We are a planetary research group that builds its own experiments, and we need to look for water in the ground of Mars. We want a penetrator microprobe, supplied in its open heat shield on a workshop stand.

1. It falls without parachute or steering and strikes nose first at up to 200 m/s.
2. It takes at least 0.1 g of soil from 0.2 to 0.6 m down, reaching at least 7 mm out beyond its own wall, then shuts the soil in, heats it and tests for water.
3. It reports to an orbiter at 401.5 and 437.1 MHz.
4. It must work after the impact. Expect up to 60,000 g and -80 °C at the surface, and up to 30,000 g and -120 °C in the ground.
5. The entry shape is settled: a 45° cone 350 mm across with an 87.5 mm nose radius, heated at 175 W/cm². Our own back shell closes it 169 mm above the tip. Nothing may stand higher than 290 mm above the tip.
6. The carrier holds it by three radial pegs, 120° apart and 158 mm above the tip. They fit 6 mm bores and enter 7 mm. The probe stays off until it leaves the pegs, and can also be made safe by hand.
7. It has its own supply, 14 V nominal, for 6 minutes of drilling and 20 minutes of heating.
8. Mass: at most 3.8 kg without back shell and stand.
9. The stand is at most 400 mm across and keeps the tip at least 15 mm off the bench.
10. We build four a year. Parts and outside work should stay under $50,000 each.

Our workshop has lathes, mills, a router, printers, sheet metal and welding. Outside firms cast, mould, forge, grind, coat, make springs and circuit boards, and supply technical ceramics.

---

**What the ground does to it**

Stopping from 200 m/s within 0.6 m means 200²/(2 × 0.6) = 33,300 m/s², or 3,400 g on average. Within 0.2 m it is 10,200 g. The brief's peaks are far higher, so every heavy item must stand on something solid below it, and loose leads and parts must be potted.

**One probe that becomes two**

The soil lies up to 0.6 m down, but the radio needs open sky. A single long penetrator with its antenna at the tail would have to be over 0.6 m long, against a ceiling of 290 mm. A short one would bury its antenna.

So the probe parts on impact. A forebody 39 mm across and 105.6 mm long goes on into the soil. An aftbody about 139 mm across, without its tines and plugs, stops at the surface with cells and radio. A polyimide ribbon joins them.

The forebody sits in a plain bore with 0.1 mm of room a side. Aluminium shrinks more than steel, which costs about 0.05 mm of the 0.2 mm on diameter at -80 °C. Six pins with 2 mm necks hold it. They shear at about 4.3 kN, which is 770 g on 0.57 kg: far below the impact.

**A shell that gets out of the way**

A metal cone would need a release device, or would wrap itself round the nose. A 0.8 mm silicon carbide cone is stiff in flight and shatters on the ground. It carries 10 mm of silicone-filled silica tile. Both are bought to shape.

Three slanted titanium tines hold the probe in the cone through breakaway pins. At 60,000 g a tine and its end block put about 300 N m on the tine's foot. A 9 mm neck yields at about 20 N m, and staying elastic would take some 22 mm. So the tine is meant to bend until the soil carries it. Grade 2 titanium is ductile, and a weld right round the foot is meant to keep the tine on.

**The roof that takes the blow**

The nose strikes first, 16 mm ahead of the aftbody, and pushes the aftbody's roof. Soil that slows the forebody alone at 30,000 g pushes with 0.57 × 30,000 × 9.81 = 168 kN. The aftbody's share is 2.03/2.60 of that, about 131 kN.

The roof is 7.9 mm thick on a 3.2 mm wall. The wall's 426 mm² see 131,000/426 = 310 MPa in tension, and 7075-T6 yields at about 500. Bending at the inner corner is worse, so that corner is rounded. A soft aluminium disc under the roof beds in and evens out the contact.

Magnesium would make the housing lighter, but the mass limit leaves room for stock 7075, and the cost aim favours it. The nose is 420 stainless for the same reason. Tungsten would more than double its 146 g and drive deeper.

**Cells set the width**

Eight lithium thionyl chloride cells, 33 × 22.2 mm, would make a stack 178 mm long in a narrow body. Laid in one ring round the bore they take 22.2 mm of height and a circle of about 125 mm. That fixes the aftbody's width.

They form two strings of four. Each has a fuse as its middle link, and diodes join the strings at 14 V.

A switch behind one rim socket is pressed by the carrier's peg, and a screwed safing pin does the same job by hand. Each grounds the driver of the main switch, so a torn lead leaves the probe on.

**An antenna under a ceiling**

A quarter wave at 401.5 MHz is 187 mm. From the feed, 112 mm above the shield's tip, a straight rod would reach 299 mm. So the mast is shorter and eight spring-wire whiskers load its end; the top is at 262 mm. At 60,000 g the 23 g mast pushes down with about 14 kN. A collar passes this to an insulating foot bedded in the electronics plate.

**Drilling sideways from a 32 mm bore**

A 12 mm gearmotor 39 mm long cannot lie across the tube, so it stands on the centre line. A 14-tooth pinion drives a 28-tooth crown gear on the auger's stem.

- Need: 35 N of feed on a 12.4 mm bit, at a mean radius of 4 mm and a friction coefficient of 1, takes 0.14 N m.
- Supply: 0.25 N m × 2 × 0.7, less 0.04 for thrust friction, gives 0.3 N m at 10 rpm.

Two springs feed the bit, which saves a second motor. They give 35 N stowed and 13 N after 10 mm. Torque presses the auger's lugs on their slots with 0.3/0.0056 = 54 N, which drags with 5 to 9 N. The sliding parts carry dry films, because grease would freeze. The gearmotor must be ordered dry too; the model doesn't say so yet.

A fine thread latches the auger. Three turns free it over 1.5 mm, and the bit's tip is then just flush with the tube.

**Cup, door and beam**

Cuttings fall down a chute into a 6 mm alumina cup. A pyrotechnic piston pushes a scraper door across it once, over 7 mm. A metal wave washer presses the cup against the door, since rubber is hard at -120 °C. The vapour passes a heated line into a heated cell, where a 1.37 µm laser looks for water over 26 mm.

**A cable that follows at speed**

The ribbon is 10 × 0.04 mm and lies folded behind the drill. It pays out 990 mm for a depth of 600. A padded clamp at each end keeps the pull off the solder.

**Making four sets**

At this volume production tooling does not pay. Round parts are turned, blocks and plates milled from bar, and flat parts cut from sheet. Pockets therefore get cutter radii. The gearmotor, sensors, ceramics, cells and fasteners are bought.

**Closing it up**

1. The drill core is wired, tested and potted in the open. The tube then slides on dry, and three dowels are bonded in from outside.
2. The tines are welded to the bare titanium front, which is then screwed to the housing. Cells go in with the fuses soldered last, then the plate with radio and antenna.
3. The ribbon's leader is drawn through the roof, the forebody enters and the shear pins are set.
4. The cover is plugged in, screwed down and potted through its vent.
5. The probe is lowered into the cone with its pads still wet, so it places them itself.

Potting rules out later repair of the boards. The safing pin and harness socket stay within reach until the back shell goes on.

**Check against the brief**

- Impact at 200 m/s, 60,000 and 30,000 g: to be tested. The roof's corner, the tines' welds, the plate under the antenna's foot, which rests partly on resin, and the whiskers, which will fold down, are the doubtful places. Their stresses must be worked out before release, and weak sections thickened.
- Nose first: not shown. The centre of mass with your back shell on must be worked out.
- Sample: room and reach met. The cup holds about 150 mm³, or 0.15 g at 1 g/cm³ against 0.1 g, and the bit's tip reaches 8.5 mm outside the wall against 7. Whether the drill fills the cup is to be tested, since at full feed drag may leave only 4 N on the bit. If it doesn't, the feed springs must be stronger.
- Depth of 0.2 to 0.6 m: to be tested. The light steel nose counts against it, and the drill sits 80 mm behind the tip, which must go at least 0.28 m deep. That must be worked out for your soil; a tungsten nose is the remedy.
- Water test: to be tested.
- Radio at both frequencies: missed so far, and to be tested with the whiskers bent as a test shot leaves them, which may cost some signal. Folded, they leave little more than a rod 150 mm above its feed, short of the 187 mm quarter wave, so I hold back the radio board's release until its matching parts are chosen for that state. The model still lacks matching parts chosen in this way.
- Cold: missed on paper, to be tested, and the weakest point. The chips are rated to -40 °C, not -80 or -120 °C, and the boards have no heaters, so each lot must be screened cold and shot from an air gun. If none passes, heaters must be added.
- Entry shape: met, 45° and 350 mm across, nose radius 87.5 mm, rim at 169 mm. Hung over the rim, the test lead's plug would stand 39 mm beyond the shield's edge, so the lead lies inside the cone. Its plug is taped to the wall before the back shell goes on. Heating at 175 W/cm²: to be tested.
- Height: met, 262 mm against 290.
- Pegs, switch and safing: met while the switch's lead is whole, with 6 mm bores and a plunger that is pressed by a peg 7 mm deep in its bore. A lead that breaks on the carrier would turn the probe on early, once the safing pin is out. This stays open: a second switch with its own lead must be added.
- Supply: nominal voltage met, since four cells of 3.6 V, less a diode's drop, give about 14 V. Heating takes 0.47 A for 20 minutes, 0.16 Ah, and drilling 0.01 Ah. The cells' capacity and loaded voltage in the cold are to be tested: at 6 V, the bus's lower end, the 12 V heaters give a quarter of their power.
- Mass: met. With the aluminium housing the pieces add up to 3.42 kg, 0.38 kg under the limit, which leads and the boards' chips must share.
- Stand: met, 348 mm across against 400, with the tip 22 mm clear against 15.
- Cost: not costed. Quotes must be summed against $50,000 before release. Stock metals, catalogue chips and a catalogue gearmotor serve it.

design.py (build123d, millimetres) builds the pieces and their assembly, and ends with product, the parts list, where each made piece names the folder of its shop programs. Its other words: bodies: what moves as one, the first standing still; joins: how the copies of a body hold; joints: a tree, each at 0 in the pose drawn; flexible: thin and springy; stops: copies that meet at the end of a range; couples: gears, screws, belts and cables; springs: their two ends; cables: drawn only; order: each copy with the way it comes from, and how far; show: about six seconds of the product at work; in_place: wound, tied or threaded where it sits; yearly: how many are made in a year; spec: the ratings, loads, sizes and flows of such a product; drives: what moves each axis; tools: tool points with their payload. Part 1 of 3:

FILE: design.py
"""The back shell is off."""
import math

from build123d import *


STAINLESS = "stainless steel 316"
HARD_STAINLESS = "stainless steel 420"
TITANIUM = "titanium grade 2"
ALLOY = "aluminium 7075-T6"
LIGHT = "aluminium 6061-T6"
GEAR_STEEL = "alloy steel 42CrMo4"
EDGE, LEAD = 0.3, 0.5  # broken edges, lead-ins
GLUE_GAP = 0.03  # a side, in bonded seats
PITCH = {1.6: 0.35, 2: 0.4, 2.5: 0.45, 3: 0.5, 4: 0.7, 5: 0.8, 6: 1.0}  # ISO 261 coarse
CLEAR = {1.6: 1.8, 2: 2.2, 2.5: 2.9, 3: 3.4, 4: 4.5}
DRILL_POINT, JIG_POINT, RELIEF_W = 140, 118, 2

# Stand
DRUM_R, DRUM_T, DRUM_H = 171, 1, 130
RING_IN, RING_OUT, RING_T, RING_SEAT, RING_EDGE = 146, 174, 7, 4, 1.5
GROOVE_W, GROOVE_DEEP = 2, 4  # takes the drum's edge
STAND_H = DRUM_H + 2 * (RING_T - GROOVE_DEEP)

# Entry shell: a 45 degree sphere-cone; heights from its tip
SHELL_R, SHELL_NOSE_R, SHOULDER_R, RIM_Z, RIM_LEAN = 175, 87.5, 8.75, 169, 23
SHIELD_T, BOND, CONE_T = 10, 0.2, 0.8
CONE_R, CONE_KNUCKLE, CONE_TOP = 158, 20, 168
RIM_HOLE_D, RIM_HOLE_Z, RIM_ANGLES = 9, 158, (27, 147, 267)
SOCKET_W, SOCKET_H, SOCKET_T, SOCKET_BORE, SOCKET_SPIGOT = 20, 18, 2, 6, 6
SOCKET_CORNER = 2
SWITCH_D, SWITCH_L, SWITCH_PILOT, PLUNGER_D, PLUNGER_L = 10, 7, 1, 3, 1.5  # behind a socket, whose peg goes 7 deep and presses the plunger
SOCKET_AT = math.sqrt(CONE_R**2 - (SOCKET_W / 2) ** 2) - 0.05
PAD_AT, PAD_L, PAD_W, PAD_T, PAD_BOND = 99, 28, 24, 2.5, 0.15
PAD_R = (PAD_AT - PAD_L / 2 / math.sqrt(2)) * math.sqrt(2)
ROOT2 = math.sqrt(2)
OUTER_APEX = SHELL_NOSE_R * (1 - ROOT2)
INNER_APEX = OUTER_APEX + (SHIELD_T + BOND + CONE_T) * ROOT2
TIP_Z = STAND_H - (RING_IN + RING_SEAT + OUTER_APEX)

# Aftbody: heights from its front face, +x toward the antenna
PROBE_Z, PROBE_TURN = 30, -6
BORE_R = 19.6  # the housing shrinks 0.05 more than the forebody at -80 C
FRONT_H, FRONT_R, FRONT_MOUTH_R, FRONT_PLATE = 39, 57, 23, 2
RIB_T, RIB_KNEE, RIB_END = 11, (64.5, 17), (68.5, 22.5)
TINE_ANGLES, SHORT_RIB_ANGLES, BAY_ANGLES = (60, 180, 300), (0, 120, 240), tuple(range(30, 360, 60))
BAY_LOW, BAY_LOW_CORNER, BAY_LEDGE, BAY_HIGH, BAY_HIGH_CORNER = 25, 4.5, 18, 36.5, 6.5
BAY_VENT_Z = 22
HUB_R, HUB_Z, HUB_CHAMFER, HUB_SCREW_R = 33.5, 27, 2, 28.5
HUB_DOWEL, DOWEL_D, DOWEL_L, DOWEL_HOLE_D = (27.5, 0), 3, 8, 3.03
SHEAR_Z, SHEAR_D, SHEAR_HOLE_D, SHEAR_DEEP, SHEAR_PLANE = 10.5, 2, 2.2, 2, 19.55
TINE_RISE, TINE_D, TINE_NECK_D, TINE_NECK_L, TINE_STUD, TINE_SPIGOT_D, TINE_SPIGOT_L, TINE_L = 9.5, 11, 9, 8, 9, 6, 6, 30.5
TINE_FLATS = 5  # for a spanner
TINE_BEVEL, TINE_VENT_D, TINE_VENT_DEEP = 1.2, 3, 11.5  # for the weld round a tine's foot; the hole under its stud is vented
BLOCK_L, BLOCK_W, BLOCK_NOSE, BLOCK_TAPER, BLOCK_PIN = 18, 14, 5, 3, 10.5
BLOCK_H = 2 * (TINE_RISE - PAD_T - PAD_BOND)
BLOCK_TOP = PAD_T + BLOCK_H
SEAT_SUM = RIB_END[0] + RIB_END[1]  # radius + height along the tines' seat
SEAT_R = (SEAT_SUM - (INNER_APEX - PROBE_Z + TINE_RISE * ROOT2)) / 2
DRUM_BODY_R, HOUSING_TOP, FLAT_AT, FLAT_ANGLES = 66.5, 68, 64.2, (83, 125, 180, 235, 277)
BULGE_AT, BULGE_CORE_R = (63, 21), 61  # the connector side's corners
# At 30,000 g the forebody pushes on the roof with 130 kN: the wall moves in by half of the bore's play and springs back. It gives way at 210 kN
TOWER_R, TOWER_TOP, BORE_TOP, BORE_CORNER, TOWER_ROUND = 22.8, 99, 91.1, 0.5, 1.5
CELL_D, CELL_H, CELL_POCKET_D, CELL_RING_R, CELL_Z = 33, 22.2, 33.8, 45.7, 42.3  # D-size diameter, IEC R20
CELL_PIN_D, CELL_PIN_H, LID_RIM, LID_BOSS_R, LID_DEEP = 2, 1.8, 1.5, 3, 0.6
TAB_AT, TAB_W, TAB_T = 10, 3, 0.2  # welded on by the cell's maker, so no iron touches a can
FUSE_D, FUSE_L, FUSE_ANGLES = 2.4, 7, (90, 270)  # the middle link of each string
THERMISTOR_D, CELL_BEAD_D, THERMISTOR_AT = 0.9, 2, (-40.5, 9.5)
SLEEVE_WALL, SLEEVE_FLOOR = 0.2, 0.3  # keeps the live can off the housing
POCKET_Z = CELL_Z - SLEEVE_FLOOR
CELL_ANGLES = tuple(22.5 + 45 * k for k in range(8))
SCREW_R, SCREW_ANGLES = 60.5, tuple(range(0, 360, 45))
VENT_D, VENT_Z, VENT_ANGLES = 2, 52, (90, 135, 180, 225, 270)
PLATE_DOWELS = ((64, 12), (64, -12))
LIP_R, LIP_TOP, LIP_ROUND, DECK_R, DECK_TOP = 68.5, 72, 1.5, 54.4, 75
WIRE_WAY, WIRE_HOLE_D, WIRE_HOLE_AT = (39.5, 51), 4, (46, 8)  # a string's plus and minus come up on opposite sides of the tower
WIRE_HOLES = [(i * WIRE_HOLE_AT[0], j * WIRE_HOLE_AT[1]) for i in (-1, 1) for j in (1, -1)]
RADIO_R, RADIO_HOLE_R, RADIO_T, RADIO_SCREW_R, RADIO_SCREW_ANGLES = 52, 23.5, 1.6, 33, (50, 140, 220, 310)
RADIO_SCREW_HOLE_D, INSULATOR_T = 2.7, 0.25
RADIO_Z = DECK_TOP + INSULATOR_T
RADIO_TOP, POTTING_TOP = RADIO_Z + RADIO_T, 87.5  # the resin covers every part, plug and lead
FLANGE_R, FLANGE_TOP, COVER_R, COVER_SHOULDER, COVER_TOP, COVER_TOP_R = 68, 76, 64, 86, 103.3, 23.5
COVER_IN_R, COVER_IN_SHOULDER, COVER_IN_TOP, COVER_WALL, COVER_POCKET_TOP = 54.5, 87.8, 99.8, 2, 82
RECESS_W = 7
COVER_VENT = (45, 1)
PORT_D, PORT_Z, PORT_YS, JACK_FLANGE_D, JACK_FLANGE_T = 5, 79.2, (-14, 14), 6, 0.8
JACK_L, PORT_HOLE, PORT_BOSS_W = 9, (16, 10.5), 38  # the jacks are screwed full length into solid wall, which is drilled and tapped so deep
PORT_FACE = BULGE_AT[0] + COVER_R - BULGE_CORE_R
SAFING_D, SAFING_L = 3, 18
SAFING_TIP_D, SAFING_TIP_L, SAFING_NECK_D, SAFING_RELIEF = 2, 5.5, 1.4, 1.5
COUPLING_D, COUPLING_L, SOCKET_DEEP = 3, 5, 7
CAP_R, CAP_T, CAP_SPIGOT_R, CAP_SPIGOT_H, CAP_SCREW_R = 22, 2, 13.5, 1.5, 18.5
CAP_SCREW_ANGLES = tuple(40 + 360 * k / 7 for k in range(7))
DISH_D, WELL_D, WELL_DEEP, SOLAR_W, SOLAR_T, SOLAR_LEAD = 25, 18, 2, 12, 0.4, (0, -4)
ANTENNA_AT, FOOT_D, FOOT_TOP, FOOT_PLAY, FILLET_R = 32, 18, 105.3, 0.1, 1.3
FOOT_SPIGOT_D, FOOT_SPIGOT_H, FOOT_FLOOR = 13, 5, 1.5
FEED_Z, FEED_SEAT, FEED_SEAT_D, FEED_CLEAR, FEED_HOLE = 82, 8.5, 4.5, 2.4, (7.5, 6)  # the feed screw's hole in the mast is drilled and tapped so deep
MAST_L, MAST_D, MAST_TIP_D, MAST_BAND, MAST_STEP = 125, 10, 4, 79, 0.3  # 127 long with its whiskers
MAST_BLEND, COLLAR_D, COLLAR_T = 2, 15, 2  # at 60,000 g the collar bears on the foot with 160 MPa, and the foot on the plate with 85
MAST_SHANK = FOOT_TOP - DECK_TOP + FOOT_SPIGOT_H - FOOT_FLOOR  # at full diameter, down into the plate
WHISKER_D, WHISKER_RING_R, WHISKER_DEEP, WHISKER_UP, WHISKER_BEND_R = 0.3, 1.2, 3, 0.5, 1.5
WHISKER_DROOP, WHISKER_ARM, WHISKER_SWEEP, WHISKER_SWEEP_R, WHISKER_TAIL = 119, 2, 16, 150, 4
WHISKER_ANGLES = tuple(6 + 45 * k for k in range(8))
SLOT_L, SLOT_W, SLOT_X, SLOT_ROUND = 12, 2.5, -2, 1  # the ribbon's way out
CLAMP_X, CLAMP_L, CLAMP_W, CLAMP_T, CLAMP_SCREW_Y, CLAMP_RELIEF = -29.5, 23, 6, 2.5, 8.5, 0.8  # on the radio board; squeezes its pad by a quarter
CLAMP_SCREWS = [(CLAMP_X, y) for y in (-CLAMP_SCREW_Y, CLAMP_SCREW_Y)]
BUFFER_D, BUFFER_T = 38, 1.5

# Forebody: heights from its tip, +x along the auger
FORE_R, FORE_L, FORE_PROUD, TUBE_IN_R, LID_T, LID_SPIGOT = 19.5, 105.6, 16, 16, 1.2, 1.2
NOSE_TOP, NOSE_PRESS, NOSE_WELL_R, NOSE_WELL_Z = 24, 0.03, 6, 22  # the prism's whole foot stands on the nose
CORE_R, CARD_POTTING_R = TUBE_IN_R - 0.03, TUBE_IN_R - 0.15  # the core slides in dry, and is free to shrink from the tube
DISC_Z, SPLIT_Z, HEAD_TOP = 56.5, 69, 91.5
PRISM_FACE, PRISM_R, FACE_ANGLES = 7.3, 13, (0, 120, 240)
CARD_W, CARD_L, CARD_T, CARD_Z = 21, 30.5, 0.8, 25.5
MOTOR_D, MOTOR_L, GEARHEAD_L, MOTOR_Z, MOTOR_SCREW_R = 12, 39, 22, 64.5, 4.5
NOTCH_W, NOTCH_H = 3, 1.3  # for the motor's leads
SHAFT_D, SHAFT_FLAT, SHAFT_HOLE_D = 3, 1.1, 4
WAY_ANGLES, WAY_W, WAY_DEEP = (60, 120, 247), 4, 1.8  # lead grooves; the first also vents the gas cell
CORE_SCREWS, CORE_SCREW_SEAT, CORE_DOWEL, CORE_DOWEL_D = ((0.5, 12.8), (8, -10.5)), 84.5, (-10, 9), 1.5
KEY_Z, KEY_ANGLES, KEY_SUNK = 59.5, (90, 195, 300), 0.1  # three dowels clock the core and hold it on the nose against 5,000 g of rebound
AUGER_Z, AUGER_D, AUGER_CORE_D, AUGER_TAIL, AUGER_END, AUGER_TIP, FEED = 80, 9, 5.8, -3.5, 14.2, 18, 10
FLUTE_LEAD, FLUTE_W, TAIL_D, TAIL_L = 8, 3, 9.6, 2.3
KEYWAY_W, LUG_D, LUG_L, LUG_RELIEF_D, SLIDE_PLAY = 3, 12.8, 1.5, 2.1, 0.1  # the auger's two lugs in the stem's slots
BIT_D, BIT_W, BIT_SLOPE, BIT_RELIEF, BIT_THINNING = 12.4, 4.2, 15, 25, 10  # cuts room for the cover behind it
SHANK_AF, SHANK_GRIP, SHANK_HOLE = 3.5, 3.2, 4.5
LATCH_D, LATCH_PITCH, LATCH_TURNS, LATCH_LUG_W = 12, 0.5, 3, 4
LATCH_L = LATCH_TURNS * LATCH_PITCH
BIT_X, NUT_X = AUGER_END + LATCH_L, AUGER_END - SLIDE_PLAY
NUT_D, NUT_PORT_D, MOUTH_D, MOUTH_X = 14.5, 14.7, 12.6, NUT_X + LATCH_L  # the drill head centres the nut, and adhesive fills the tube's port round it
BARREL_D, CHUTE_D, CHUTE_RELIEF = 9.2, 5, 2
HOLD_HOLE_D = 1.6  # a 1.5 mm pin in it holds the auger back by its neck while the tube goes on
FEED_STOP = AUGER_TAIL + LUG_L + FEED
STEM_D, STEM_AF, STEM_FROM, STEM_TO, JOURNAL_D, SPRING_SEAT, KEYWAY_END = 13, 11.8, -14.8, FEED_STOP - 0.2, 11.5, -14, -4
MODULE, PINION_TEETH, CROWN_TEETH, PRESSURE_ANGLE, SHIFT, BACKLASH = 0.6, 14, 28, 25, 0.2, 0.05
PINION_Z, PINION_T, PINION_POCKET_D, PINION_POCKET_TOP = 69.3, 3, 11, 72.6
CROWN_IN_R, CROWN_R, CROWN_TIP, CROWN_ROOT, CROWN_FACE, CROWN_BACK = 8.5, 9.7, -3.85, -5.3, -5.6, -7.4  # contact ratio 1.18
FLANK_ANGLE, CROWNING = 30, 0.1
MESH_R = MODULE * CROWN_TEETH / 2 * math.cos(math.radians(PRESSURE_ANGLE)) / math.cos(math.radians(FLANK_ANGLE))  # here the crown's base pitch is the pinion's
CHAMBER_D, CHAMBER_END, BUSH_D, BUSH_FACE, BUSH_BACK, THRUST_D = 19.8, -3.2, 20.2, -7.7, -12.2, 14.5
SPRING_L = AUGER_TAIL - SPRING_SEAT
# Outside diameter, wire, working coils, free length. Wound opposite ways; together 35 N stowed and 13 N at full feed
OUTER_SPRING, INNER_SPRING = (9.4, 0.9, 7, 26.5), (7.2, 0.7, 9.5, 27)
CUP_X, CUP_BORE, CUP_DEEP, CUP_WALL, CUP_FLOOR = 11, 6, 5.7, 0.8, 1
CUP_FOOT_D, CUP_FOOT_Z, CUP_HOLE_D, LEAD_SEAL_T = 4.4, 57.1, 0.5, 0.5  # the vapour line runs through the cup's own warm foot
POST_D, POST_L, BEAD_D = 1.5, 4, 0.6
DOOR_ANGLE, DOOR_W, DOOR_SLOT_DEEP, DOOR_PLAY, DOOR_TRAVEL = 40, 8.4, 3, 0.1, 7
DOOR_LAND, DOOR_RAMP, DOOR_CORNER = 0.3, 45, 1.7  # a straight scraper, one corner cut back to clear the tube
SPILL_FROM, SPILL_L, SPILL_W, SPILL_Z = 1, 11, 10.8, 60  # takes the soil that the door sweeps off
ACTUATOR_D, ACTUATOR_L, PISTON_D, PISTON_GRIP, ACTUATOR_GAP = 2.9, 10, 1, 2.5, 0.3
DOOR_T, SLOT_FLOOR = DOOR_SLOT_DEEP - DOOR_PLAY, SPLIT_Z - DOOR_SLOT_DEEP
CUP_TOP = SPLIT_Z - DOOR_T
CUP_Z = CUP_TOP - CUP_DEEP - CUP_FLOOR
CUP_D = CUP_BORE + 2 * CUP_WALL
CUP_POCKET_D = DOOR_W  # gas round the cup and a seat under it keep its heat in
CUP_SEAT_BORE, CUP_SEAT_D, CUP_SEAT_T, CUP_SEAT_WAVES = 5.6, 8.2, 0.1, 3  # a wave washer, since no rubber is soft at -120 C
CUP_SEAT_FREE, CUP_SEAT_SQUEEZE = 0.5, 0.25  # presses the cup's rim on the door with about 6 N
CUP_SEAT_Z = CUP_Z - CUP_SEAT_FREE + CUP_SEAT_SQUEEZE
ACTUATOR_FRONT = -DOOR_TRAVEL - DOOR_W / 2 - ACTUATOR_GAP
LIGHT_PATH, LIGHT_D, LIGHT_AT, LIGHT_TOP, OPTIC_D, OPTIC_L = 26, 3, (9.5, 60), 60, 3.5, 4
DUCT_D, DUCT_Z, DUCT_ANGLE, DUCT_L, LIGHT_VENT_Z, LASER_LEAD_Z = 1.5, 58, -60, 19, 36, 27
GAS_BORE, WINDOW_T, GAS_VENT_D, FLUE_W = 1.6, 0.2, 0.6, 3
LINE_BORE, LINE_FROM, LINE_INLET, LINE_TO = 0.8, 0.85, 9.2, 12.2  # from the gas cell's axis
SHOCK_X, SHOCK_SIZE = 5.5, (7, 11, 2.6)
PROBE_D, PROBE_L, NOSE_PROBE, TAIL_PROBE = 1.5, 5, (13.8, 120), (13.8, 45)  # platinum resistors
# Folds of 6 thicknesses' radius. 990 pays out, against a depth of 600 at most; the leader reaches up the bore and is cut off afterwards
RIBBON_W, RIBBON_T, RIBBON_SPAN, RIBBON_FOLDS, RIBBON_PITCH, FOLD_R, RIBBON_END = 10, 0.04, 30, 33, 0.29, 0.25, -4
RIBBON_L, LEADER_L = 1100, 100
TAIL_CLAMP_X, TAIL_CLAMP_W, TAIL_CLAMP_T, TAIL_CLAMP_SCREW_Y, TAIL_CLAMP_RELIEF, TAIL_CLAMP_SPAN = 11.5, 4, 1.6, 7.5, 0.44, 11  # squeezes its pad by a fifth
TAIL_CLAMP_SCREWS = [(TAIL_CLAMP_X, y) for y in (-TAIL_CLAMP_SCREW_Y, TAIL_CLAMP_SCREW_Y)]

# Bond pads of the leads: x, y, number of pads
PAD_PITCH, RADIO_PAD_PITCH = 1, 2.5
CARD_PADS = {"instrument": {"cup": (-4, 28.4, 4), "photodiode": (6.5, 28.4, 2), "laser": (6.3, 2.1, 6), "link": (-3, 2.1, 9)},
             "controller": {"accelerometer": (-5, 28.4, 4), "tail": (0, 28.4, 2), "umbilical": (4, 28.4, 2), "instrument link": (-5, 2.1, 9), "nose": (8.2, 6, 2), "power link": (5.5, 2.1, 8)},
             "power": {"umbilical": (-2.5, 28.4, 2), "actuator": (2.5, 28.4, 2), "heater": (6.8, 28.4, 4), "gas cell": (-7, 28.4, 2), "link": (-5, 2.1, 8), "motor": (3, 2.1, 2)}}
RADIO_PADS = {"plus a": (-46, 14, 1), "plus b": (-46, -14, 1), "minus a": (46, 3, 1), "minus b": (46, -3, 1), "sensor a": (-38.5, 9, 2), "sensor b": (-38.5, -9, 2),
              "umbilical": (-36.5, 0, 4), "feed": (32, -14, 1)}
# Keyed, latching connectors of the cover's leads, JST GH: x, y, pins, pitch, and length, width and height when mated
CONNECTORS = {"Safing": (42, -17, 3, 1.25, (7, 4.3, 7.3)), "Harness": (42, 17, 4, 1.25, (8.3, 4.3, 7.3)), "Solar": (-3, -29, 2, 1.25, (5.8, 4.3, 7.3))}


def polar(r, angle):
    return r * math.cos(math.radians(angle)), r * math.sin(math.radians(angle))


def corners(profile):
    """Spells out a profile of (r, z), (r, z, chamfer) and (r, z, 0, radius of the arc that ends there) as (r, z, radius)."""
    out = []
    for k, p in enumerate(profile):
        if len(p) == 3:
            for q in (profile[k - 1], profile[(k + 1) % len(profile)]):
                far = math.dist(p[:2], q[:2])
                out.append((p[0] + (q[0] - p[0]) * p[2] / far, p[1] + (q[1] - p[1]) * p[2] / far, 0))
        else:
            out.append((p[0], p[1], p[3] if len(p) == 4 else 0))
    return out


def drawn(profile, plane=Plane.XZ):
    """The closed sketch of a profile; a positive radius turns anticlockwise."""
    points = corners(profile)
    with BuildSketch(plane) as sketch:
        with BuildLine():
            for a, b in zip(points, points[1:] + points[:1]):
                RadiusArc(a[:2], b[:2], -b[2]) if b[2] else Line(a[:2], b[:2])
        make_face()
    return sketch.sketch


def drilled(at, along, d, depth, thread=0, lead=2, point=DRILL_POINT):
    """The room that a drill leaves. With thread, it is tapped that deep and the drill goes on at core size."""
    core = d - PITCH[d] if thread else d
    steps = [(d / 2, thread), (core / 2, thread)] if thread else []
    with BuildPart() as hole:
        revolve(drawn([(0, -lead), (d / 2, -lead), *steps, (core / 2, depth), (0, depth + core / 2 / math.tan(math.radians(point / 2)))]), Axis.Z)
    return Plane(origin=at, z_dir=along).location * hole.part


def radial(angle, r, z):
    """A point at that radius, and the way from it to the axis."""
    return (*polar(r, angle), z), (*polar(-1, angle), 0)


UP, DOWN = (0, 0, 1), (0, 0, -1)


# ---------------------------------------------------------------- stand and shell

def make_stand_drum():
    with BuildPart() as drum:
        with BuildSketch():
            Circle(DRUM_R + DRUM_T / 2)
            Circle(DRUM_R - DRUM_T / 2, mode=Mode.SUBTRACT)
        extrude(amount=DRUM_H)
    return drum.part


def make_stand_ring():
    a, b = DRUM_R - GROOVE_W / 2, DRUM_R + GROOVE_W / 2
    with BuildPart() as ring:
        revolve(drawn([(RING_IN, 0), (a, 0), (a, GROOVE_DEEP), (b, GROOVE_DEEP), (b, 0), (RING_OUT, 0), (RING_OUT, RING_T, RING_EDGE),
                       (RING_IN, RING_T, RING_SEAT)]), Axis.Z)
    return ring.part


def bowl(out, top):
    """From the apex to the rim, that far outside the inner cone's inner face."""
    nose, knuckle = SHELL_NOSE_R - SHIELD_T - BOND - CONE_T + out, CONE_KNUCKLE + out
    r = CONE_R - CONE_KNUCKLE
    z = r + INNER_APEX + CONE_KNUCKLE * ROOT2
    return [(0, SHELL_NOSE_R - nose), (nose / ROOT2, SHELL_NOSE_R - nose / ROOT2, 0, nose), (r + knuckle / ROOT2, z - knuckle / ROOT2),
            (r + knuckle, z, 0, knuckle), (r + knuckle, top)]


def backward(profile):
    radii = [-p[3] if len(p) == 4 else 0 for p in profile[1:]] + [0]
    return [(p[0], p[1], 0, r) if r else p[:2] for p, r in zip(profile, radii)][::-1]


def shield_outside():
    r = SHELL_R - SHOULDER_R
    z = r + OUTER_APEX + SHOULDER_R * ROOT2
    dr, dz = polar(SHOULDER_R, RIM_LEAN)
    return [(0, 0), (SHELL_NOSE_R / ROOT2, SHELL_NOSE_R - SHELL_NOSE_R / ROOT2, 0, SHELL_NOSE_R), (r + SHOULDER_R / ROOT2, z - SHOULDER_R / ROOT2),
            (r + dr, z + dz, 0, SHOULDER_R), (r + dr - (RIM_Z - z - dz) * math.tan(math.radians(RIM_LEAN)), RIM_Z)]


def make_heat_shield():
    """A ceramic, bought to size: silica fibre tile filled with silicone, which chars and bears the entry's 175 W/cm2."""
    with BuildPart() as shield:
        revolve(drawn(shield_outside() + backward(bowl(CONE_T + BOND, RIM_Z))), Axis.Z)
        for angle in RIM_ANGLES:
            add(drilled(*radial(angle, SHELL_R, RIM_HOLE_Z), RIM_HOLE_D, 22), mode=Mode.SUBTRACT)
    return shield.part


def make_inner_cone():
    """A ceramic, bought to size: silicon carbide, stiff through the entry and so brittle that it shatters on the ground."""
    with BuildPart() as cone:
        revolve(drawn(bowl(CONE_T, CONE_TOP) + backward(bowl(0, CONE_TOP))), Axis.Z)
        for angle in RIM_ANGLES:
            add(drilled(*radial(angle, SHELL_R, RIM_HOLE_Z), RIM_HOLE_D, 22), mode=Mode.SUBTRACT)
    return cone.part


def make_rim_bead():
    """The adhesive between cone and shield, where it comes out over the cone's edge."""
    wall = CONE_R + CONE_T + BOND
    with BuildPart() as bead:
        revolve(drawn([(CONE_R, CONE_TOP), (wall, CONE_TOP), (wall, RIM_Z), (CONE_R, RIM_Z, EDGE)]), Axis.Z)
    return bead.part


def socket_outline():
    with BuildSketch() as sketch:
        RectangleRounded(SOCKET_W, SOCKET_H, SOCKET_CORNER)
    return sketch.sketch


def make_rim_socket():  # takes a peg of the carrier's mount
    with BuildPart() as socket:
        extrude(socket_outline(), amount=-SOCKET_T)
        with BuildSketch():
            Circle(RIM_HOLE_D / 2 - 0.1)
        extrude(amount=SOCKET_SPIGOT)
        chamfer(socket.edges().group_by(Axis.Z)[-1], EDGE)
        Hole(SOCKET_BORE / 2)
    return socket.part


def pad_section():
    drop = PAD_R - math.sqrt(PAD_R**2 - (PAD_W / 2) ** 2)
    return [(-PAD_W / 2, drop), (PAD_W / 2, drop, 0, PAD_R), (PAD_W / 2, PAD_T), (-PAD_W / 2, PAD_T)]


def make_cone_pad():
    with BuildPart() as pad:
        extrude(drawn(pad_section(), Plane.YZ), amount=PAD_L / 2, both=True)
        Hole(SHEAR_HOLE_D / 2)
    return pad.part


# ---------------------------------------------------------------- aftbody

FRONT_PROFILE = [(BORE_R, 0, LEAD), (FRONT_MOUTH_R, 0), RIB_KNEE, RIB_END, (FRONT_R, SEAT_SUM - FRONT_R), (FRONT_R, FRONT_H),
                 (HUB_R, FRONT_H, LEAD), (HUB_R, HUB_Z + HUB_CHAMFER), (HUB_R - HUB_CHAMFER, HUB_Z), (BORE_R, HUB_Z, EDGE)]
HUB_DOWEL_AT = polar(*HUB_DOWEL)


def bay(inner, corner, reach=80):
    """The room between two ribs, about +x."""
    start = RIB_T / 2 / math.cos(math.radians(30))
    half = lambda x: x * math.tan(math.radians(30)) - start
    with BuildSketch() as sketch:
        Polygon((inner, -half(inner)), (reach, -half(reach)), (reach, half(reach)), (inner, half(inner)), align=None)
        fillet(sketch.vertices().group_by(Axis.X)[0], corner)
    return sketch.sketch


def tine_seat(angle):
    return (*polar(SEAT_R, angle), SEAT_SUM - SEAT_R), (*polar(-1 / ROOT2, angle), -1 / ROOT2)


def tine_vent(angle):
    """A point on the rib's side, and the way from it to the hole under the stud."""
    seat, inward = map(Vector, tine_seat(angle))
    across = Vector(*polar(1, angle + 90))
    return tuple(seat + inward * TINE_VENT_DEEP - across * RIB_T / 2), tuple(across)


def make_ribbed_front():
    with BuildPart() as front:
        revolve(drawn(FRONT_PROFILE), Axis.Z)
        for angle in BAY_ANGLES:
            extrude(Rot(0, 0, angle) * bay(BAY_LOW, BAY_LOW_CORNER), amount=BAY_LEDGE, dir=UP, mode=Mode.SUBTRACT)
            extrude(Rot(0, 0, angle) * bay(BAY_HIGH, BAY_HIGH_CORNER), amount=FRONT_H - FRONT_PLATE, dir=UP, mode=Mode.SUBTRACT)
        slope = drawn([(FRONT_MOUTH_R - 1, -1), (80, -1), (80, FRONT_H - FRONT_PLATE), (FRONT_MOUTH_R + FRONT_H - FRONT_PLATE, FRONT_H - FRONT_PLATE)])
        for angle in SHORT_RIB_ANGLES:
            extrude(Rot(0, 0, angle) * slope, amount=14, both=True, mode=Mode.SUBTRACT)
        for angle in BAY_ANGLES:
            add(drilled((*polar(HUB_SCREW_R, angle), BAY_LEDGE), UP, CLEAR[3], 11), mode=Mode.SUBTRACT)
            add(drilled(*radial(angle, BAY_LOW, SHEAR_Z), 4, 8), mode=Mode.SUBTRACT)
            add(drilled(*radial(angle, BAY_HIGH, BAY_VENT_Z), VENT_D, BAY_HIGH - HUB_SCREW_R, point=JIG_POINT), mode=Mode.SUBTRACT)
        for angle in TINE_ANGLES:
            add(drilled(*tine_seat(angle), 6, TINE_STUD + 4, thread=TINE_STUD + 1.5, point=JIG_POINT), mode=Mode.SUBTRACT)
            add(drilled(*tine_vent(angle), TINE_VENT_D, RIB_T / 2, point=JIG_POINT), mode=Mode.SUBTRACT)
        add(drilled((*HUB_DOWEL_AT, HUB_Z), DOWN, DOWEL_HOLE_D, 5), mode=Mode.SUBTRACT)
    return front.part


TINE_PROFILE = [(0, -TINE_STUD), (3, -TINE_STUD, 0.7), (3, -RELIEF_W), (2.3, -RELIEF_W), (2.3, 0), (TINE_NECK_D / 2, 0, TINE_BEVEL), (TINE_NECK_D / 2, TINE_NECK_L),
                (TINE_D / 2, TINE_NECK_L + 1), (TINE_D / 2, TINE_L, EDGE), (TINE_SPIGOT_D / 2 - 0.02, TINE_L),
                (TINE_SPIGOT_D / 2 - 0.02, TINE_L + TINE_SPIGOT_L, LEAD), (0, TINE_L + TINE_SPIGOT_L)]


def make_tine():
    """Its stud only places it. It is welded to the rib, so the impact bends it in the neck and it stays on."""
    with BuildPart() as tine:
        revolve(drawn(TINE_PROFILE), Axis.Z)
        with BuildSketch(Plane.XY.offset(TINE_L)):
            Circle(TINE_D / 2)
            Rectangle(TINE_D, TINE_FLATS, mode=Mode.SUBTRACT)
        extrude(amount=TINE_SPIGOT_L, mode=Mode.SUBTRACT)
    return tine.part


BLOCK_PLAN = [(0, -BLOCK_W / 2), (BLOCK_L / 2, -BLOCK_W / 2), (BLOCK_L, BLOCK_TAPER - BLOCK_W / 2), (BLOCK_L, BLOCK_W / 2 - BLOCK_TAPER),
              (BLOCK_L / 2, BLOCK_W / 2), (0, BLOCK_W / 2)]


def make_tine_block():
    with BuildPart() as block:
        extrude(drawn(BLOCK_PLAN, Plane.XY), amount=BLOCK_H / 2, both=True)
        extrude(drawn([(BLOCK_L - BLOCK_NOSE, BLOCK_H / 2), (BLOCK_L, BLOCK_H / 2 - BLOCK_NOSE), (BLOCK_L, BLOCK_H / 2)]), amount=BLOCK_W, both=True, mode=Mode.SUBTRACT)
        add(drilled((0, 0, 0), (1, 0, 0), TINE_SPIGOT_D, TINE_SPIGOT_L + 1), mode=Mode.SUBTRACT)
        with Locations((BLOCK_PIN, 0, 0)):
            Hole(3 / 2)
    return block.part


def outline(r):
    """The aftbody's plan at radius r: a circle with a flat-faced bulge for the connectors."""
    corner, (x, y) = r - BULGE_CORE_R, BULGE_AT
    turn = math.degrees(math.atan2(y, x) + math.acos(BULGE_CORE_R / math.hypot(x, y)))
    nx, ny = polar(1, turn)
    return [(x + corner, -y), (x + corner, y), (x + corner * nx, y + corner * ny, 0, corner), (r * nx, r * ny), (-r, 0, 0, r), (r * nx, -r * ny, 0, r),
            (x + corner * nx, -y - corner * ny), (x + corner, -y, 0, corner)]


def plan(r):
    shape = outline(r)
    return drawn([shape[-1], *shape[1:-1]], Plane.XY)


def drum_plan():
    with BuildSketch() as sketch:
        add(plan(DRUM_BODY_R))
        for angle in FLAT_ANGLES:
            with Locations(polar(FLAT_AT + 5, angle)):
                Rectangle(10, 50, rotation=angle, mode=Mode.SUBTRACT)
    return sketch.sketch


def slot(x=SLOT_X):
    with BuildSketch() as sketch:
        with Locations((x, 0)):
            SlotOverall(SLOT_L + SLOT_W, SLOT_W, rotation=90)
    return sketch.sketch


def slot_rim(part, z):
    """The edges of the ribbon's slot in the face at that height."""
    face = part.faces().filter_by(Plane.XY).filter_by_position(Axis.Z, z - 0.01, z + 0.01)[0]
    return max(face.inner_wires(), key=lambda wire: wire.length).edges()


BLANK_R = 74.5
HUB_FIT = HUB_R - 0.03
HOUSING_PROFILE = [(BORE_R, HUB_Z, EDGE), (HUB_FIT - HUB_CHAMFER - EDGE, HUB_Z), (HUB_FIT, HUB_Z + HUB_CHAMFER + EDGE), (HUB_FIT, FRONT_H), (BLANK_R, FRONT_H),
                   (BLANK_R, HOUSING_TOP), (TOWER_R, HOUSING_TOP), (TOWER_R, TOWER_TOP - TOWER_ROUND), (TOWER_R - TOWER_ROUND, TOWER_TOP, 0, TOWER_ROUND), (0, TOWER_TOP),
                   (0, BORE_TOP), (BORE_R - BORE_CORNER, BORE_TOP), (BORE_R, BORE_TOP - BORE_CORNER, 0, -BORE_CORNER)]
COVER_SCREW_THREAD, COVER_SCREW_DRILL = 9.5, 17.5
HUB_SCREW_HOLE = (10.5, 8.5)  # drilled, tapped


def make_housing():
    with BuildPart() as housing:
        revolve(drawn(HOUSING_PROFILE), Axis.Z)
        extrude(drum_plan(), amount=TOWER_TOP, dir=UP, mode=Mode.INTERSECT)
        with BuildSketch(Plane.XY.offset(POCKET_Z)):
            with Locations([polar(CELL_RING_R, a) for a in CELL_ANGLES]):
                Circle(CELL_POCKET_D / 2)
        extrude(amount=HOUSING_TOP - POCKET_Z, mode=Mode.SUBTRACT)
        for angle in SCREW_ANGLES:
            add(drilled((*polar(SCREW_R, angle), HOUSING_TOP), DOWN, 3, COVER_SCREW_DRILL, thread=COVER_SCREW_THREAD), mode=Mode.SUBTRACT)
        for angle in VENT_ANGLES:  # let the air out of the screw holes
            add(drilled(*radial(angle, DRUM_BODY_R, VENT_Z), VENT_D, DRUM_BODY_R - SCREW_R, point=JIG_POINT), mode=Mode.SUBTRACT)
        for angle in BAY_ANGLES:
            add(drilled((*polar(HUB_SCREW_R, angle), HUB_Z), UP, 3, *HUB_SCREW_HOLE), mode=Mode.SUBTRACT)
        add(drilled((*HUB_DOWEL_AT, HUB_Z), UP, DOWEL_HOLE_D, 5), mode=Mode.SUBTRACT)
        for x, y in PLATE_DOWELS:
            add(drilled((x, y, HOUSING_TOP), DOWN, DOWEL_HOLE_D, 6), mode=Mode.SUBTRACT)
        extrude(Pos(0, 0, BORE_TOP) * slot(), amount=TOWER_TOP - BORE_TOP, dir=UP, mode=Mode.SUBTRACT)
        fillet(slot_rim(housing, TOWER_TOP), SLOT_ROUND)
    return housing.part


PLATE_PROFILE = [(TOWER_R + 0.05, HOUSING_TOP, LEAD), (BLANK_R + 0.5, HOUSING_TOP), (BLANK_R + 0.5, LIP_TOP), (DECK_R, LIP_TOP), (DECK_R, DECK_TOP, LEAD),
                 (TOWER_R + 0.05, DECK_TOP, EDGE)]


def make_electronics_plate():
    with BuildPart() as plate:
        revolve(drawn(PLATE_PROFILE), Axis.Z)
        extrude(plan(LIP_R), amount=TOWER_TOP, dir=UP, mode=Mode.INTERSECT)
        fillet([edge for face in plate.faces().filter_by(Plane.XY).sort_by(Axis.Z)[:2] for edge in face.outer_wire().edges()], LIP_ROUND)
        with BuildSketch(Plane.XY.offset(HOUSING_TOP)):  # room for the links between the cells
            Circle(WIRE_WAY[1])
            Circle(WIRE_WAY[0], mode=Mode.SUBTRACT)
        extrude(amount=LIP_TOP - HOUSING_TOP, mode=Mode.SUBTRACT)
        with Locations(Plane.XY.offset(DECK_TOP)):
            with Locations([polar(SCREW_R, a) for a in SCREW_ANGLES]):
                Hole(CLEAR[3] / 2)
            with Locations(*PLATE_DOWELS):
                Hole(DOWEL_D / 2 + 0.05)
            with Locations(*WIRE_HOLES):
                Hole(WIRE_HOLE_D / 2)
            with Locations([polar(RADIO_SCREW_R, a) for a in RADIO_SCREW_ANGLES]):
                Hole(2.5 / 2)
            with Locations(*CLAMP_SCREWS):
                Hole(2 / 2)
            with Locations((ANTENNA_AT, 0)):  # the foot is bedded on the floor of this seat
                Hole(FOOT_SPIGOT_D / 2, FOOT_SPIGOT_H + GLUE_GAP)
    return plate.part


def radio_outline():
    with BuildSketch() as sketch:
        Circle(RADIO_R)
        Circle(RADIO_HOLE_R, mode=Mode.SUBTRACT)
        SlotCenterPoint((ANTENNA_AT - 8, 0), (ANTENNA_AT, 0), FOOT_D + 1, mode=Mode.SUBTRACT)
        with Locations(*WIRE_HOLES):
            Circle(WIRE_HOLE_D / 2, mode=Mode.SUBTRACT)
    return sketch.sketch


def make_radio_board():
    with BuildPart() as board:
        extrude(radio_outline(), amount=RADIO_T, dir=UP)
        with Locations([polar(RADIO_SCREW_R, a) for a in RADIO_SCREW_ANGLES]):
            Hole(RADIO_SCREW_HOLE_D / 2)
        with Locations(*CLAMP_SCREWS):
            Hole(CLEAR[2] / 2)
    return board.part


def insulator_outline():
    with BuildSketch() as sketch:
        add(radio_outline())
        with Locations([polar(RADIO_SCREW_R, a) for a in RADIO_SCREW_ANGLES]):
            Circle(RADIO_SCREW_HOLE_D / 2, mode=Mode.SUBTRACT)
        with Locations(*CLAMP_SCREWS):
            Circle(RADIO_SCREW_HOLE_D / 2, mode=Mode.SUBTRACT)
    return sketch.sketch


def make_board_insulator():
    """Keeps the radio board's vias and tracks off the plate."""
    with BuildPart() as insulator:
        extrude(insulator_outline(), amount=INSULATOR_T, dir=UP)
    return insulator.part


COVER_SLOPE = (COVER_TOP - COVER_SHOULDER) / (COVER_R - COVER_TOP_R)
COVER_PROFILE = [(COVER_IN_R, LIP_TOP, LEAD), (BLANK_R, LIP_TOP), (BLANK_R, COVER_SHOULDER - (BLANK_R - COVER_R) * COVER_SLOPE), (COVER_TOP_R, COVER_TOP),
                 (CAP_SPIGOT_R + 0.05, COVER_TOP, EDGE), (CAP_SPIGOT_R + 0.05, COVER_IN_TOP), (COVER_TOP_R + 2, COVER_IN_TOP), (COVER_IN_R, COVER_IN_SHOULDER)]


def cover_wall():
    with BuildSketch() as sketch:
        add(plan(COVER_R))
        for angle in SCREW_ANGLES[1:]:
            with Locations(polar(SCREW_R + 5, angle)):
                SlotCenterToCenter(10, RECESS_W, rotation=angle, mode=Mode.SUBTRACT)
    return sketch.sketch


def cover_pocket():
    """The room inside the wall, between the bosses of the screws and of the jacks."""
    with BuildSketch() as sketch:
        add(plan(COVER_R - COVER_WALL))
        for angle in SCREW_ANGLES:
            with Locations(polar(SCREW_R + 5, angle)):
                SlotCenterToCenter(10, 2 * (SCREW_R - COVER_IN_R) + 1, rotation=angle, mode=Mode.SUBTRACT)
        with Locations((COVER_IN_R, 0)):
            Rectangle(2 * COVER_R, PORT_BOSS_W, align=(Align.MIN, Align.CENTER), mode=Mode.SUBTRACT)
        offset(amount=-3.2)
        offset(amount=3.2)
    return sketch.sketch


def make_cover():
    with BuildPart() as cover:
        revolve(drawn(COVER_PROFILE), Axis.Z)
        extrude(plan(FLANGE_R), amount=COVER_TOP, dir=UP, mode=Mode.INTERSECT)
        with BuildSketch(Plane.XY.offset(FLANGE_TOP)):
            Circle(BLANK_R + 5)
            add(cover_wall(), mode=Mode.SUBTRACT)
            with Locations((SCREW_R, 0)):
                Circle(RECESS_W / 2)
        extrude(amount=COVER_TOP - FLANGE_TOP, mode=Mode.SUBTRACT)
        extrude(Pos(0, 0, LIP_TOP) * cover_pocket(), amount=COVER_POCKET_TOP - LIP_TOP, dir=UP, mode=Mode.SUBTRACT)
        with Locations(Plane.XY.offset(COVER_TOP)):
            with Locations([polar(SCREW_R, a) for a in SCREW_ANGLES]):
                Hole(CLEAR[3] / 2)
            with Locations([polar(CAP_SCREW_R, a) for a in CAP_SCREW_ANGLES]):
                Hole(2 / 2)
            with Locations((ANTENNA_AT, 0)):
                Hole(FOOT_D / 2 + FOOT_PLAY)
            with Locations(COVER_VENT):
                Hole(VENT_D / 2)
        for y in PORT_YS:
            add(drilled((PORT_FACE, y, PORT_Z), (-1, 0, 0), PORT_D, *PORT_HOLE, point=JIG_POINT), mode=Mode.SUBTRACT)
    return cover.part


CAP_PROFILE = [(0, -CAP_SPIGOT_H), (CAP_SPIGOT_R, -CAP_SPIGOT_H, EDGE), (CAP_SPIGOT_R, 0), (CAP_R, 0), (CAP_R, CAP_T, LEAD), (DISH_D / 2, CAP_T),
               (WELL_D / 2, CAP_T - WELL_DEEP), (0, CAP_T - WELL_DEEP)]
CAP_SINK_D = 4.5


def make_cap():
    with BuildPart() as cap:
        revolve(drawn(CAP_PROFILE), Axis.Z)
        with Locations([(*polar(CAP_SCREW_R, a), CAP_T) for a in CAP_SCREW_ANGLES]):
            CounterSinkHole(CLEAR[2] / 2, CAP_SINK_D / 2, counter_sink_angle=90)
        with Locations(SOLAR_LEAD):
            Hole(2 / 2)
    return cap.part


FOOT_H = FOOT_TOP - DECK_TOP
FOOT_PROFILE = [(0, -FOOT_SPIGOT_H), (FOOT_SPIGOT_D / 2 - GLUE_GAP, -FOOT_SPIGOT_H, LEAD), (FOOT_SPIGOT_D / 2 - GLUE_GAP, 0), (FOOT_D / 2, 0, EDGE), (FOOT_D / 2, FOOT_H, LEAD),
                (COLLAR_D / 2, FOOT_H, EDGE), (COLLAR_D / 2, FOOT_H - COLLAR_T), (MAST_D / 2, FOOT_H - COLLAR_T, EDGE), (MAST_D / 2, FOOT_H - MAST_SHANK), (0, FOOT_H - MAST_SHANK)]


def make_antenna_foot():
    """An insulating sleeve, held by the plate below and by the cover above."""
    with BuildPart() as foot:
        revolve(drawn(FOOT_PROFILE), Axis.Z)
        with Locations(Plane((0, -FOOT_D / 2, FEED_Z - DECK_TOP), z_dir=(0, -1, 0))):
            CounterBoreHole(FEED_CLEAR / 2, FEED_SEAT_D / 2, FOOT_D / 2 - FEED_SEAT, FOOT_D / 2)
    return foot.part


BAND_R, SHANK_R, COLLAR_R = (MAST_D - (MAST_D - MAST_TIP_D) * MAST_BAND / MAST_L) / 2, MAST_D / 2 - GLUE_GAP, COLLAR_D / 2 - GLUE_GAP
MAST_PROFILE = [(0, -MAST_SHANK), (SHANK_R, -MAST_SHANK, LEAD), (SHANK_R, -COLLAR_T), (COLLAR_R, -COLLAR_T, EDGE), (COLLAR_R, 0), (SHANK_R + MAST_BLEND, 0),
                (SHANK_R, MAST_BLEND, 0, -MAST_BLEND), (BAND_R + MAST_STEP, MAST_BAND), (BAND_R, MAST_BAND + MAST_STEP), (MAST_TIP_D / 2, MAST_L), (0, MAST_L)]
MAST_FEED, FEED_PLACE = radial(270, SHANK_R, FEED_Z - FOOT_TOP), Pos(ANTENNA_AT, -FEED_SEAT, FEED_Z) * Rot(90, 0, 0)


def make_antenna_mast():
    """It stays elastic at 60,000 g up to 5 degrees off its axis."""
    with BuildPart() as mast:
        revolve(drawn(MAST_PROFILE), Axis.Z)
        add(drilled(*MAST_FEED, 2, *FEED_HOLE, point=JIG_POINT), mode=Mode.SUBTRACT)
        for angle in WHISKER_ANGLES:
            add(drilled((*polar(WHISKER_RING_R, angle), MAST_L), DOWN, WHISKER_D + 0.1, WHISKER_DEEP), mode=Mode.SUBTRACT)
    return mast.part


def make_whisker():
    with BuildPart() as whisker:
        with BuildLine(Plane.XZ):
            leg = Line((0, -WHISKER_DEEP), (0, WHISKER_UP))
            bend = JernArc((0, WHISKER_UP), (0, 1), WHISKER_BEND_R, -WHISKER_DROOP)
            arm = Line(bend @ 1, bend @ 1 + (bend % 1) * WHISKER_ARM)
            bow = JernArc(arm @ 1, arm % 1, WHISKER_SWEEP_R, -WHISKER_SWEEP)
            Line(bow @ 1, bow @ 1 + (bow % 1) * WHISKER_TAIL)
        with BuildSketch(Plane.XY.offset(-WHISKER_DEEP)):
            Circle(WHISKER_D / 2)
        sweep()
    return whisker.part


def clamp_outline():
    with BuildSketch() as sketch:
        RectangleRounded(CLAMP_W, CLAMP_L, 1.5)
    return sketch.sketch


def make_ribbon_clamp():
    with BuildPart() as clamp:
        extrude(clamp_outline(), amount=CLAMP_T, dir=UP)
        Box(2 * CLAMP_W, SLOT_L, 2 * CLAMP_RELIEF, mode=Mode.SUBTRACT)
        with Locations((0, CLAMP_SCREW_Y), (0, -CLAMP_SCREW_Y)):
            Hole(CLEAR[2] / 2)
    return clamp.part


def buffer_outline():
    with BuildSketch() as sketch:
        Circle(BUFFER_D / 2)
        add(slot(), mode=Mode.SUBTRACT)
    return sketch.sketch


def make_bore_plug():
    with BuildPart() as plug:
        extrude(buffer_outline(), amount=BUFFER_T, dir=UP)
    return plug.part


SAFING_PROFILE = [(0, -SAFING_TIP_L), (SAFING_TIP_D / 2, -SAFING_TIP_L, EDGE), (SAFING_TIP_D / 2, -SAFING_RELIEF), (SAFING_NECK_D / 2, -SAFING_RELIEF),
                  (SAFING_NECK_D / 2, 0), (SAFING_D / 2, 0), (SAFING_D / 2, SAFING_L, LEAD), (0, SAFING_L)]


def make_safing_pin():
    with BuildPart() as pin:
        revolve(drawn(SAFING_PROFILE), Axis.Z)
    return pin.part


# ---------------------------------------------------------------- forebody

SPIGOT_R = TUBE_IN_R + NOSE_PRESS / 2
NOSE_PROFILE = [(0, 0), (FORE_R, FORE_R, 0, FORE_R), (SPIGOT_R, FORE_R), (SPIGOT_R, NOSE_TOP, LEAD), (NOSE_WELL_R, NOSE_TOP), (NOSE_WELL_R, NOSE_WELL_Z), (0, NOSE_WELL_Z)]


def make_nose():
    with BuildPart() as nose:
        revolve(drawn(NOSE_PROFILE), Axis.Z)
        add(drilled((*polar(*NOSE_PROBE), NOSE_TOP), DOWN, PROBE_D + 0.1, PROBE_L), mode=Mode.SUBTRACT)
    return nose.part


TUBE_TOP, KEY_HOLE_D, KEY_DEEP = FORE_L - LID_T, DOWEL_D + 0.05, CORE_R - (FORE_R - KEY_SUNK - DOWEL_L)
TUBE_PROFILE = [(TUBE_IN_R, FORE_R, LEAD), (FORE_R, FORE_R), (FORE_R, TUBE_TOP), (TUBE_IN_R, TUBE_TOP, LEAD)]

def make_tube():
    with BuildPart() as tube:
        revolve(drawn(TUBE_PROFILE), Axis.Z)
        with Locations(Plane((FORE_R, 0, AUGER_Z), z_dir=(1, 0, 0))):
            Hole(NUT_PORT_D / 2, FORE_R / 2)
        for angle in BAY_ANGLES:
            add(drilled(*radial(angle, FORE_R, FORE_PROUD + SHEAR_Z), SHEAR_HOLE_D, SHEAR_DEEP, point=JIG_POINT), mode=Mode.SUBTRACT)
        for angle in KEY_ANGLES:
            add(drilled(*radial(angle, FORE_R, KEY_Z), KEY_HOLE_D, 5), mode=Mode.SUBTRACT)
    return tube.part


LID_PROFILE = [(0, -LID_SPIGOT), (CORE_R, -LID_SPIGOT, EDGE), (CORE_R, 0), (FORE_R, 0), (FORE_R, LID_T, LEAD), (0, LID_T)]


def make_tail_lid():
    with BuildPart() as lid:
        revolve(drawn(LID_PROFILE), Axis.Z)
        extrude(slot(), amount=2 * LID_T, both=True, mode=Mode.SUBTRACT)
        fillet(slot_rim(lid, LID_T) + slot_rim(lid, -LID_SPIGOT), SLOT_ROUND)
    return lid.part


DOOR_PLACE = Pos(CUP_X, 0) * Rot(0, 0, DOOR_ANGLE)
MOTOR_SCREWS = [polar(MOTOR_SCREW_R, DOOR_ANGLE), polar(-MOTOR_SCREW_R, DOOR_ANGLE)]
MOTOR_SCREW_SEAT = MOTOR_Z + 2.5
LIGHT_XY = polar(*LIGHT_AT)
DUCT = Pos(*LIGHT_XY, DUCT_Z) * Rot(0, 0, DUCT_ANGLE)  # x runs from the gas cell's axis through the cup's foot and out of the block
DUCT_FROM, DUCT_WAY = (DUCT * Pos(DUCT_L, 0)).position, (*polar(-1, DUCT_ANGLE), 0)
CORE_SCREW_HOLE = (7, 5.5)  # drilled, tapped


def door_slot():
    """Runs out through the block's side, so that no soil is caught ahead of the door."""
    with BuildSketch() as sketch:
        with Locations((-DOOR_TRAVEL - DOOR_W / 2 - DOOR_PLAY, 0)):
            RectangleRounded(DOOR_TRAVEL + DOOR_W / 2 + SPILL_L, DOOR_W + 2 * DOOR_PLAY, 1.2, align=(Align.MIN, Align.CENTER))
        with Locations((ACTUATOR_FRONT - 8, 0)):
            Rectangle(20, ACTUATOR_D + 0.1)
    return DOOR_PLACE * sketch.sketch


def spill_pocket():
    with BuildSketch() as sketch:
        with Locations((SPILL_FROM, -DOOR_W / 2 - DOOR_PLAY)):
            RectangleRounded(SPILL_L, SPILL_W, 1.6, align=(Align.MIN, Align.MIN))
    return DOOR_PLACE * sketch.sketch


def groove(start, end, width):
    with BuildSketch() as sketch:
        SlotCenterPoint(((start[0] + end[0]) / 2, (start[1] + end[1]) / 2), end, width)
    return sketch.sketch


def ways(angles):
    with BuildSketch() as sketch:
        for angle in angles:
            with Locations(polar(CORE_R - WAY_DEEP + WAY_W, angle)):
                SlotCenterToCenter(WAY_W, WAY_W, rotation=angle)
    return sketch.sketch


def prism():
    with BuildSketch() as sketch:
        RegularPolygon(PRISM_FACE, 3, major_radius=False, rotation=60)
        Circle(PRISM_R, mode=Mode.INTERSECT)
    return sketch.sketch


def detector_way():
    with BuildSketch() as sketch:
        with Locations(polar(LIGHT_AT[0] + 4, LIGHT_AT[1])):
            SlotCenterToCenter(8, 2, rotation=LIGHT_AT[1])
    return sketch.sketch


NOTCH = (polar(MOTOR_D / 2 - NOTCH_W, FACE_ANGLES[2]), polar(PRISM_FACE + NOTCH_W, FACE_ANGLES[2]))
BLOCK_PROFILE = [(MOTOR_D / 2 + GLUE_GAP, NOSE_TOP, EDGE), (PRISM_R, NOSE_TOP), (PRISM_R, DISC_Z), (CORE_R, DISC_Z, LEAD), (CORE_R, SPLIT_Z, EDGE),
                 (SHAFT_HOLE_D / 2, SPLIT_Z), (SHAFT_HOLE_D / 2, MOTOR_Z), (MOTOR_D / 2 + GLUE_GAP, MOTOR_Z)]


def make_science_block():
    """Carries the motor, the three boards, the cup with its door, and the gas cell. The vapour touches none of it before it has passed the beam."""
    with BuildPart() as block:
        revolve(drawn(BLOCK_PROFILE), Axis.Z)
        with BuildSketch(Plane.XY.offset(NOSE_TOP)):
            Circle(CORE_R)
            add(prism(), mode=Mode.SUBTRACT)
        extrude(amount=DISC_Z - NOSE_TOP, mode=Mode.SUBTRACT)
        extrude(Pos(0, 0, DISC_Z) * ways(WAY_ANGLES), amount=SPLIT_Z - DISC_Z, dir=UP, mode=Mode.SUBTRACT)
        extrude(Pos(0, 0, NOSE_TOP) * groove(*NOTCH, NOTCH_W), amount=NOTCH_H, dir=UP, mode=Mode.SUBTRACT)
        extrude(Pos(0, 0, SLOT_FLOOR) * door_slot(), amount=DOOR_SLOT_DEEP, dir=UP, mode=Mode.SUBTRACT)
        extrude(Pos(0, 0, SPILL_Z) * spill_pocket(), amount=SPLIT_Z - SPILL_Z, dir=UP, mode=Mode.SUBTRACT)
        extrude(Pos(0, 0, SLOT_FLOOR) * detector_way(), amount=DOOR_SLOT_DEEP, dir=UP, mode=Mode.SUBTRACT)
        with Locations((CUP_X, 0, SPLIT_Z)):
            CounterBoreHole(CUP_BORE / 2, CUP_POCKET_D / 2, SPLIT_Z - CUP_SEAT_Z)
        with Locations([(x, y, SPLIT_Z) for x, y in MOTOR_SCREWS]):
            CounterBoreHole(CLEAR[1.6] / 2, 3.3 / 2, SPLIT_Z - MOTOR_SCREW_SEAT, 6)
        with Locations((*LIGHT_XY, SPLIT_Z)):
            CounterBoreHole(LIGHT_D / 2, OPTIC_D / 2, SPLIT_Z - LIGHT_TOP)
        with Locations(Plane((*LIGHT_XY, NOSE_TOP), z_dir=DOWN)):
            Hole(OPTIC_D / 2, LIGHT_TOP - LIGHT_PATH - NOSE_TOP)
        add(drilled(DUCT_FROM, DUCT_WAY, DUCT_D, DUCT_L), mode=Mode.SUBTRACT)
        add(drilled(*radial(LIGHT_AT[1], PRISM_R, LIGHT_VENT_Z), DUCT_D, PRISM_R - LIGHT_AT[0]), mode=Mode.SUBTRACT)
        add(drilled(*radial(LIGHT_AT[1], PRISM_R, LASER_LEAD_Z), DUCT_D, PRISM_R - LIGHT_AT[0]), mode=Mode.SUBTRACT)
        for x, y in CORE_SCREWS:
            add(drilled((x, y, SPLIT_Z), DOWN, 2, *CORE_SCREW_HOLE), mode=Mode.SUBTRACT)
        add(drilled((*CORE_DOWEL, SPLIT_Z), DOWN, CORE_DOWEL_D + 0.05, 3), mode=Mode.SUBTRACT)
        for angle in KEY_ANGLES:
            add(drilled(*radial(angle, CORE_R, KEY_Z), KEY_HOLE_D, KEY_DEEP, point=JIG_POINT), mode=Mode.SUBTRACT)
    return block.part


def shock_pocket():
    with BuildSketch() as sketch:
        with Locations((SHOCK_X, 0)):
            RectangleRounded(SHOCK_SIZE[0] + 0.4, SHOCK_SIZE[1] + 2.4, 1.2)
    return sketch.sketch


SHOCK_Z = HEAD_TOP - SHOCK_SIZE[2] - 0.4
CHANNEL_Y = 6.3
LEAD_CHANNELS = [(polar(*TAIL_PROBE), (SHOCK_X, CHANNEL_Y)), ((SHOCK_X, CHANNEL_Y), (-2, 7)), ((-2, 7), polar(CORE_R, WAY_ANGLES[1])), ((-2, 7), (-2, -7)), ((-2, -7), polar(CORE_R, WAY_ANGLES[2]))]
CHANNEL_W, CHANNEL_DEEP = 2, 0.9
HEAD_PROFILE = [(0, PINION_POCKET_TOP), (PINION_POCKET_D / 2, PINION_POCKET_TOP), (PINION_POCKET_D / 2, SPLIT_Z), (CORE_R, SPLIT_Z, EDGE), (CORE_R, HEAD_TOP, LEAD), (0, HEAD_TOP)]
AUGER_BORES = [(BUSH_D, BUSH_FACE), (CHAMBER_D, CHAMBER_END), (STEM_D + SLIDE_PLAY, FEED_STOP), (BARREL_D, FORE_R)]  # diameter, and where it ends
HOLD_AT, TAIL_CLAMP_HOLE = (AUGER_TAIL + TAIL_L + HOLD_HOLE_D / 2, 0), (5.8, 4.6)  # drilled, tapped
CHUTE_WAY = ((CUP_X, 0), tuple((DOOR_PLACE * Pos(SPILL_L, 0)).position)[:2])  # lets a grain that stands in the chute go with the door


def make_drill_head():
    """The science block's upper part: gear chamber, auger barrel, chute and the accelerometer's cavity."""
    with BuildPart() as head:
        revolve(drawn(HEAD_PROFILE), Axis.Z)
        with Locations(Plane((-FORE_R, 0, AUGER_Z), z_dir=(-1, 0, 0))):
            for d, end in AUGER_BORES:
                Hole(d / 2, end + FORE_R)
        with Locations(Plane((FORE_R, 0, AUGER_Z), z_dir=(1, 0, 0))):
            Hole(NUT_D / 2, FORE_R - NUT_X)
        extrude(Pos(0, 0, SPLIT_Z) * groove(*CHUTE_WAY, CHUTE_D), amount=CHUTE_RELIEF, dir=UP, mode=Mode.SUBTRACT)
        add(drilled((CUP_X, 0, SPLIT_Z), UP, CHUTE_D, AUGER_Z - SPLIT_Z - 1), mode=Mode.SUBTRACT)
        extrude(Pos(0, 0, SPLIT_Z) * ways(WAY_ANGLES), amount=HEAD_TOP - SPLIT_Z, dir=UP, mode=Mode.SUBTRACT)
        extrude(Pos(0, 0, SHOCK_Z) * shock_pocket(), amount=HEAD_TOP - SHOCK_Z, dir=UP, mode=Mode.SUBTRACT)
        with BuildSketch(Plane.XY.offset(HEAD_TOP)):
            for a, b in LEAD_CHANNELS:
                add(groove(a, b, CHANNEL_W))
        extrude(amount=-CHANNEL_DEEP, mode=Mode.SUBTRACT)
        with Locations([(x, y, HEAD_TOP) for x, y in CORE_SCREWS]):
            CounterBoreHole(CLEAR[2] / 2, 4 / 2, HEAD_TOP - CORE_SCREW_SEAT)
        add(drilled((*CORE_DOWEL, SPLIT_Z), UP, CORE_DOWEL_D + 0.05, 3), mode=Mode.SUBTRACT)
        add(drilled((*polar(*TAIL_PROBE), HEAD_TOP), DOWN, PROBE_D + 0.1, PROBE_L + CHANNEL_DEEP), mode=Mode.SUBTRACT)
        add(drilled((*HOLD_AT, HEAD_TOP), DOWN, HOLD_HOLE_D, HEAD_TOP - AUGER_Z - AUGER_D / 2), mode=Mode.SUBTRACT)
        for x, y in TAIL_CLAMP_SCREWS:
            add(drilled((x, y, HEAD_TOP), DOWN, 1.6, *TAIL_CLAMP_HOLE), mode=Mode.SUBTRACT)
    return head.part


def tail_clamp_outline():
    with BuildSketch() as sketch:
        SlotCenterToCenter(2 * TAIL_CLAMP_SCREW_Y, TAIL_CLAMP_W, rotation=90)
    return sketch.sketch
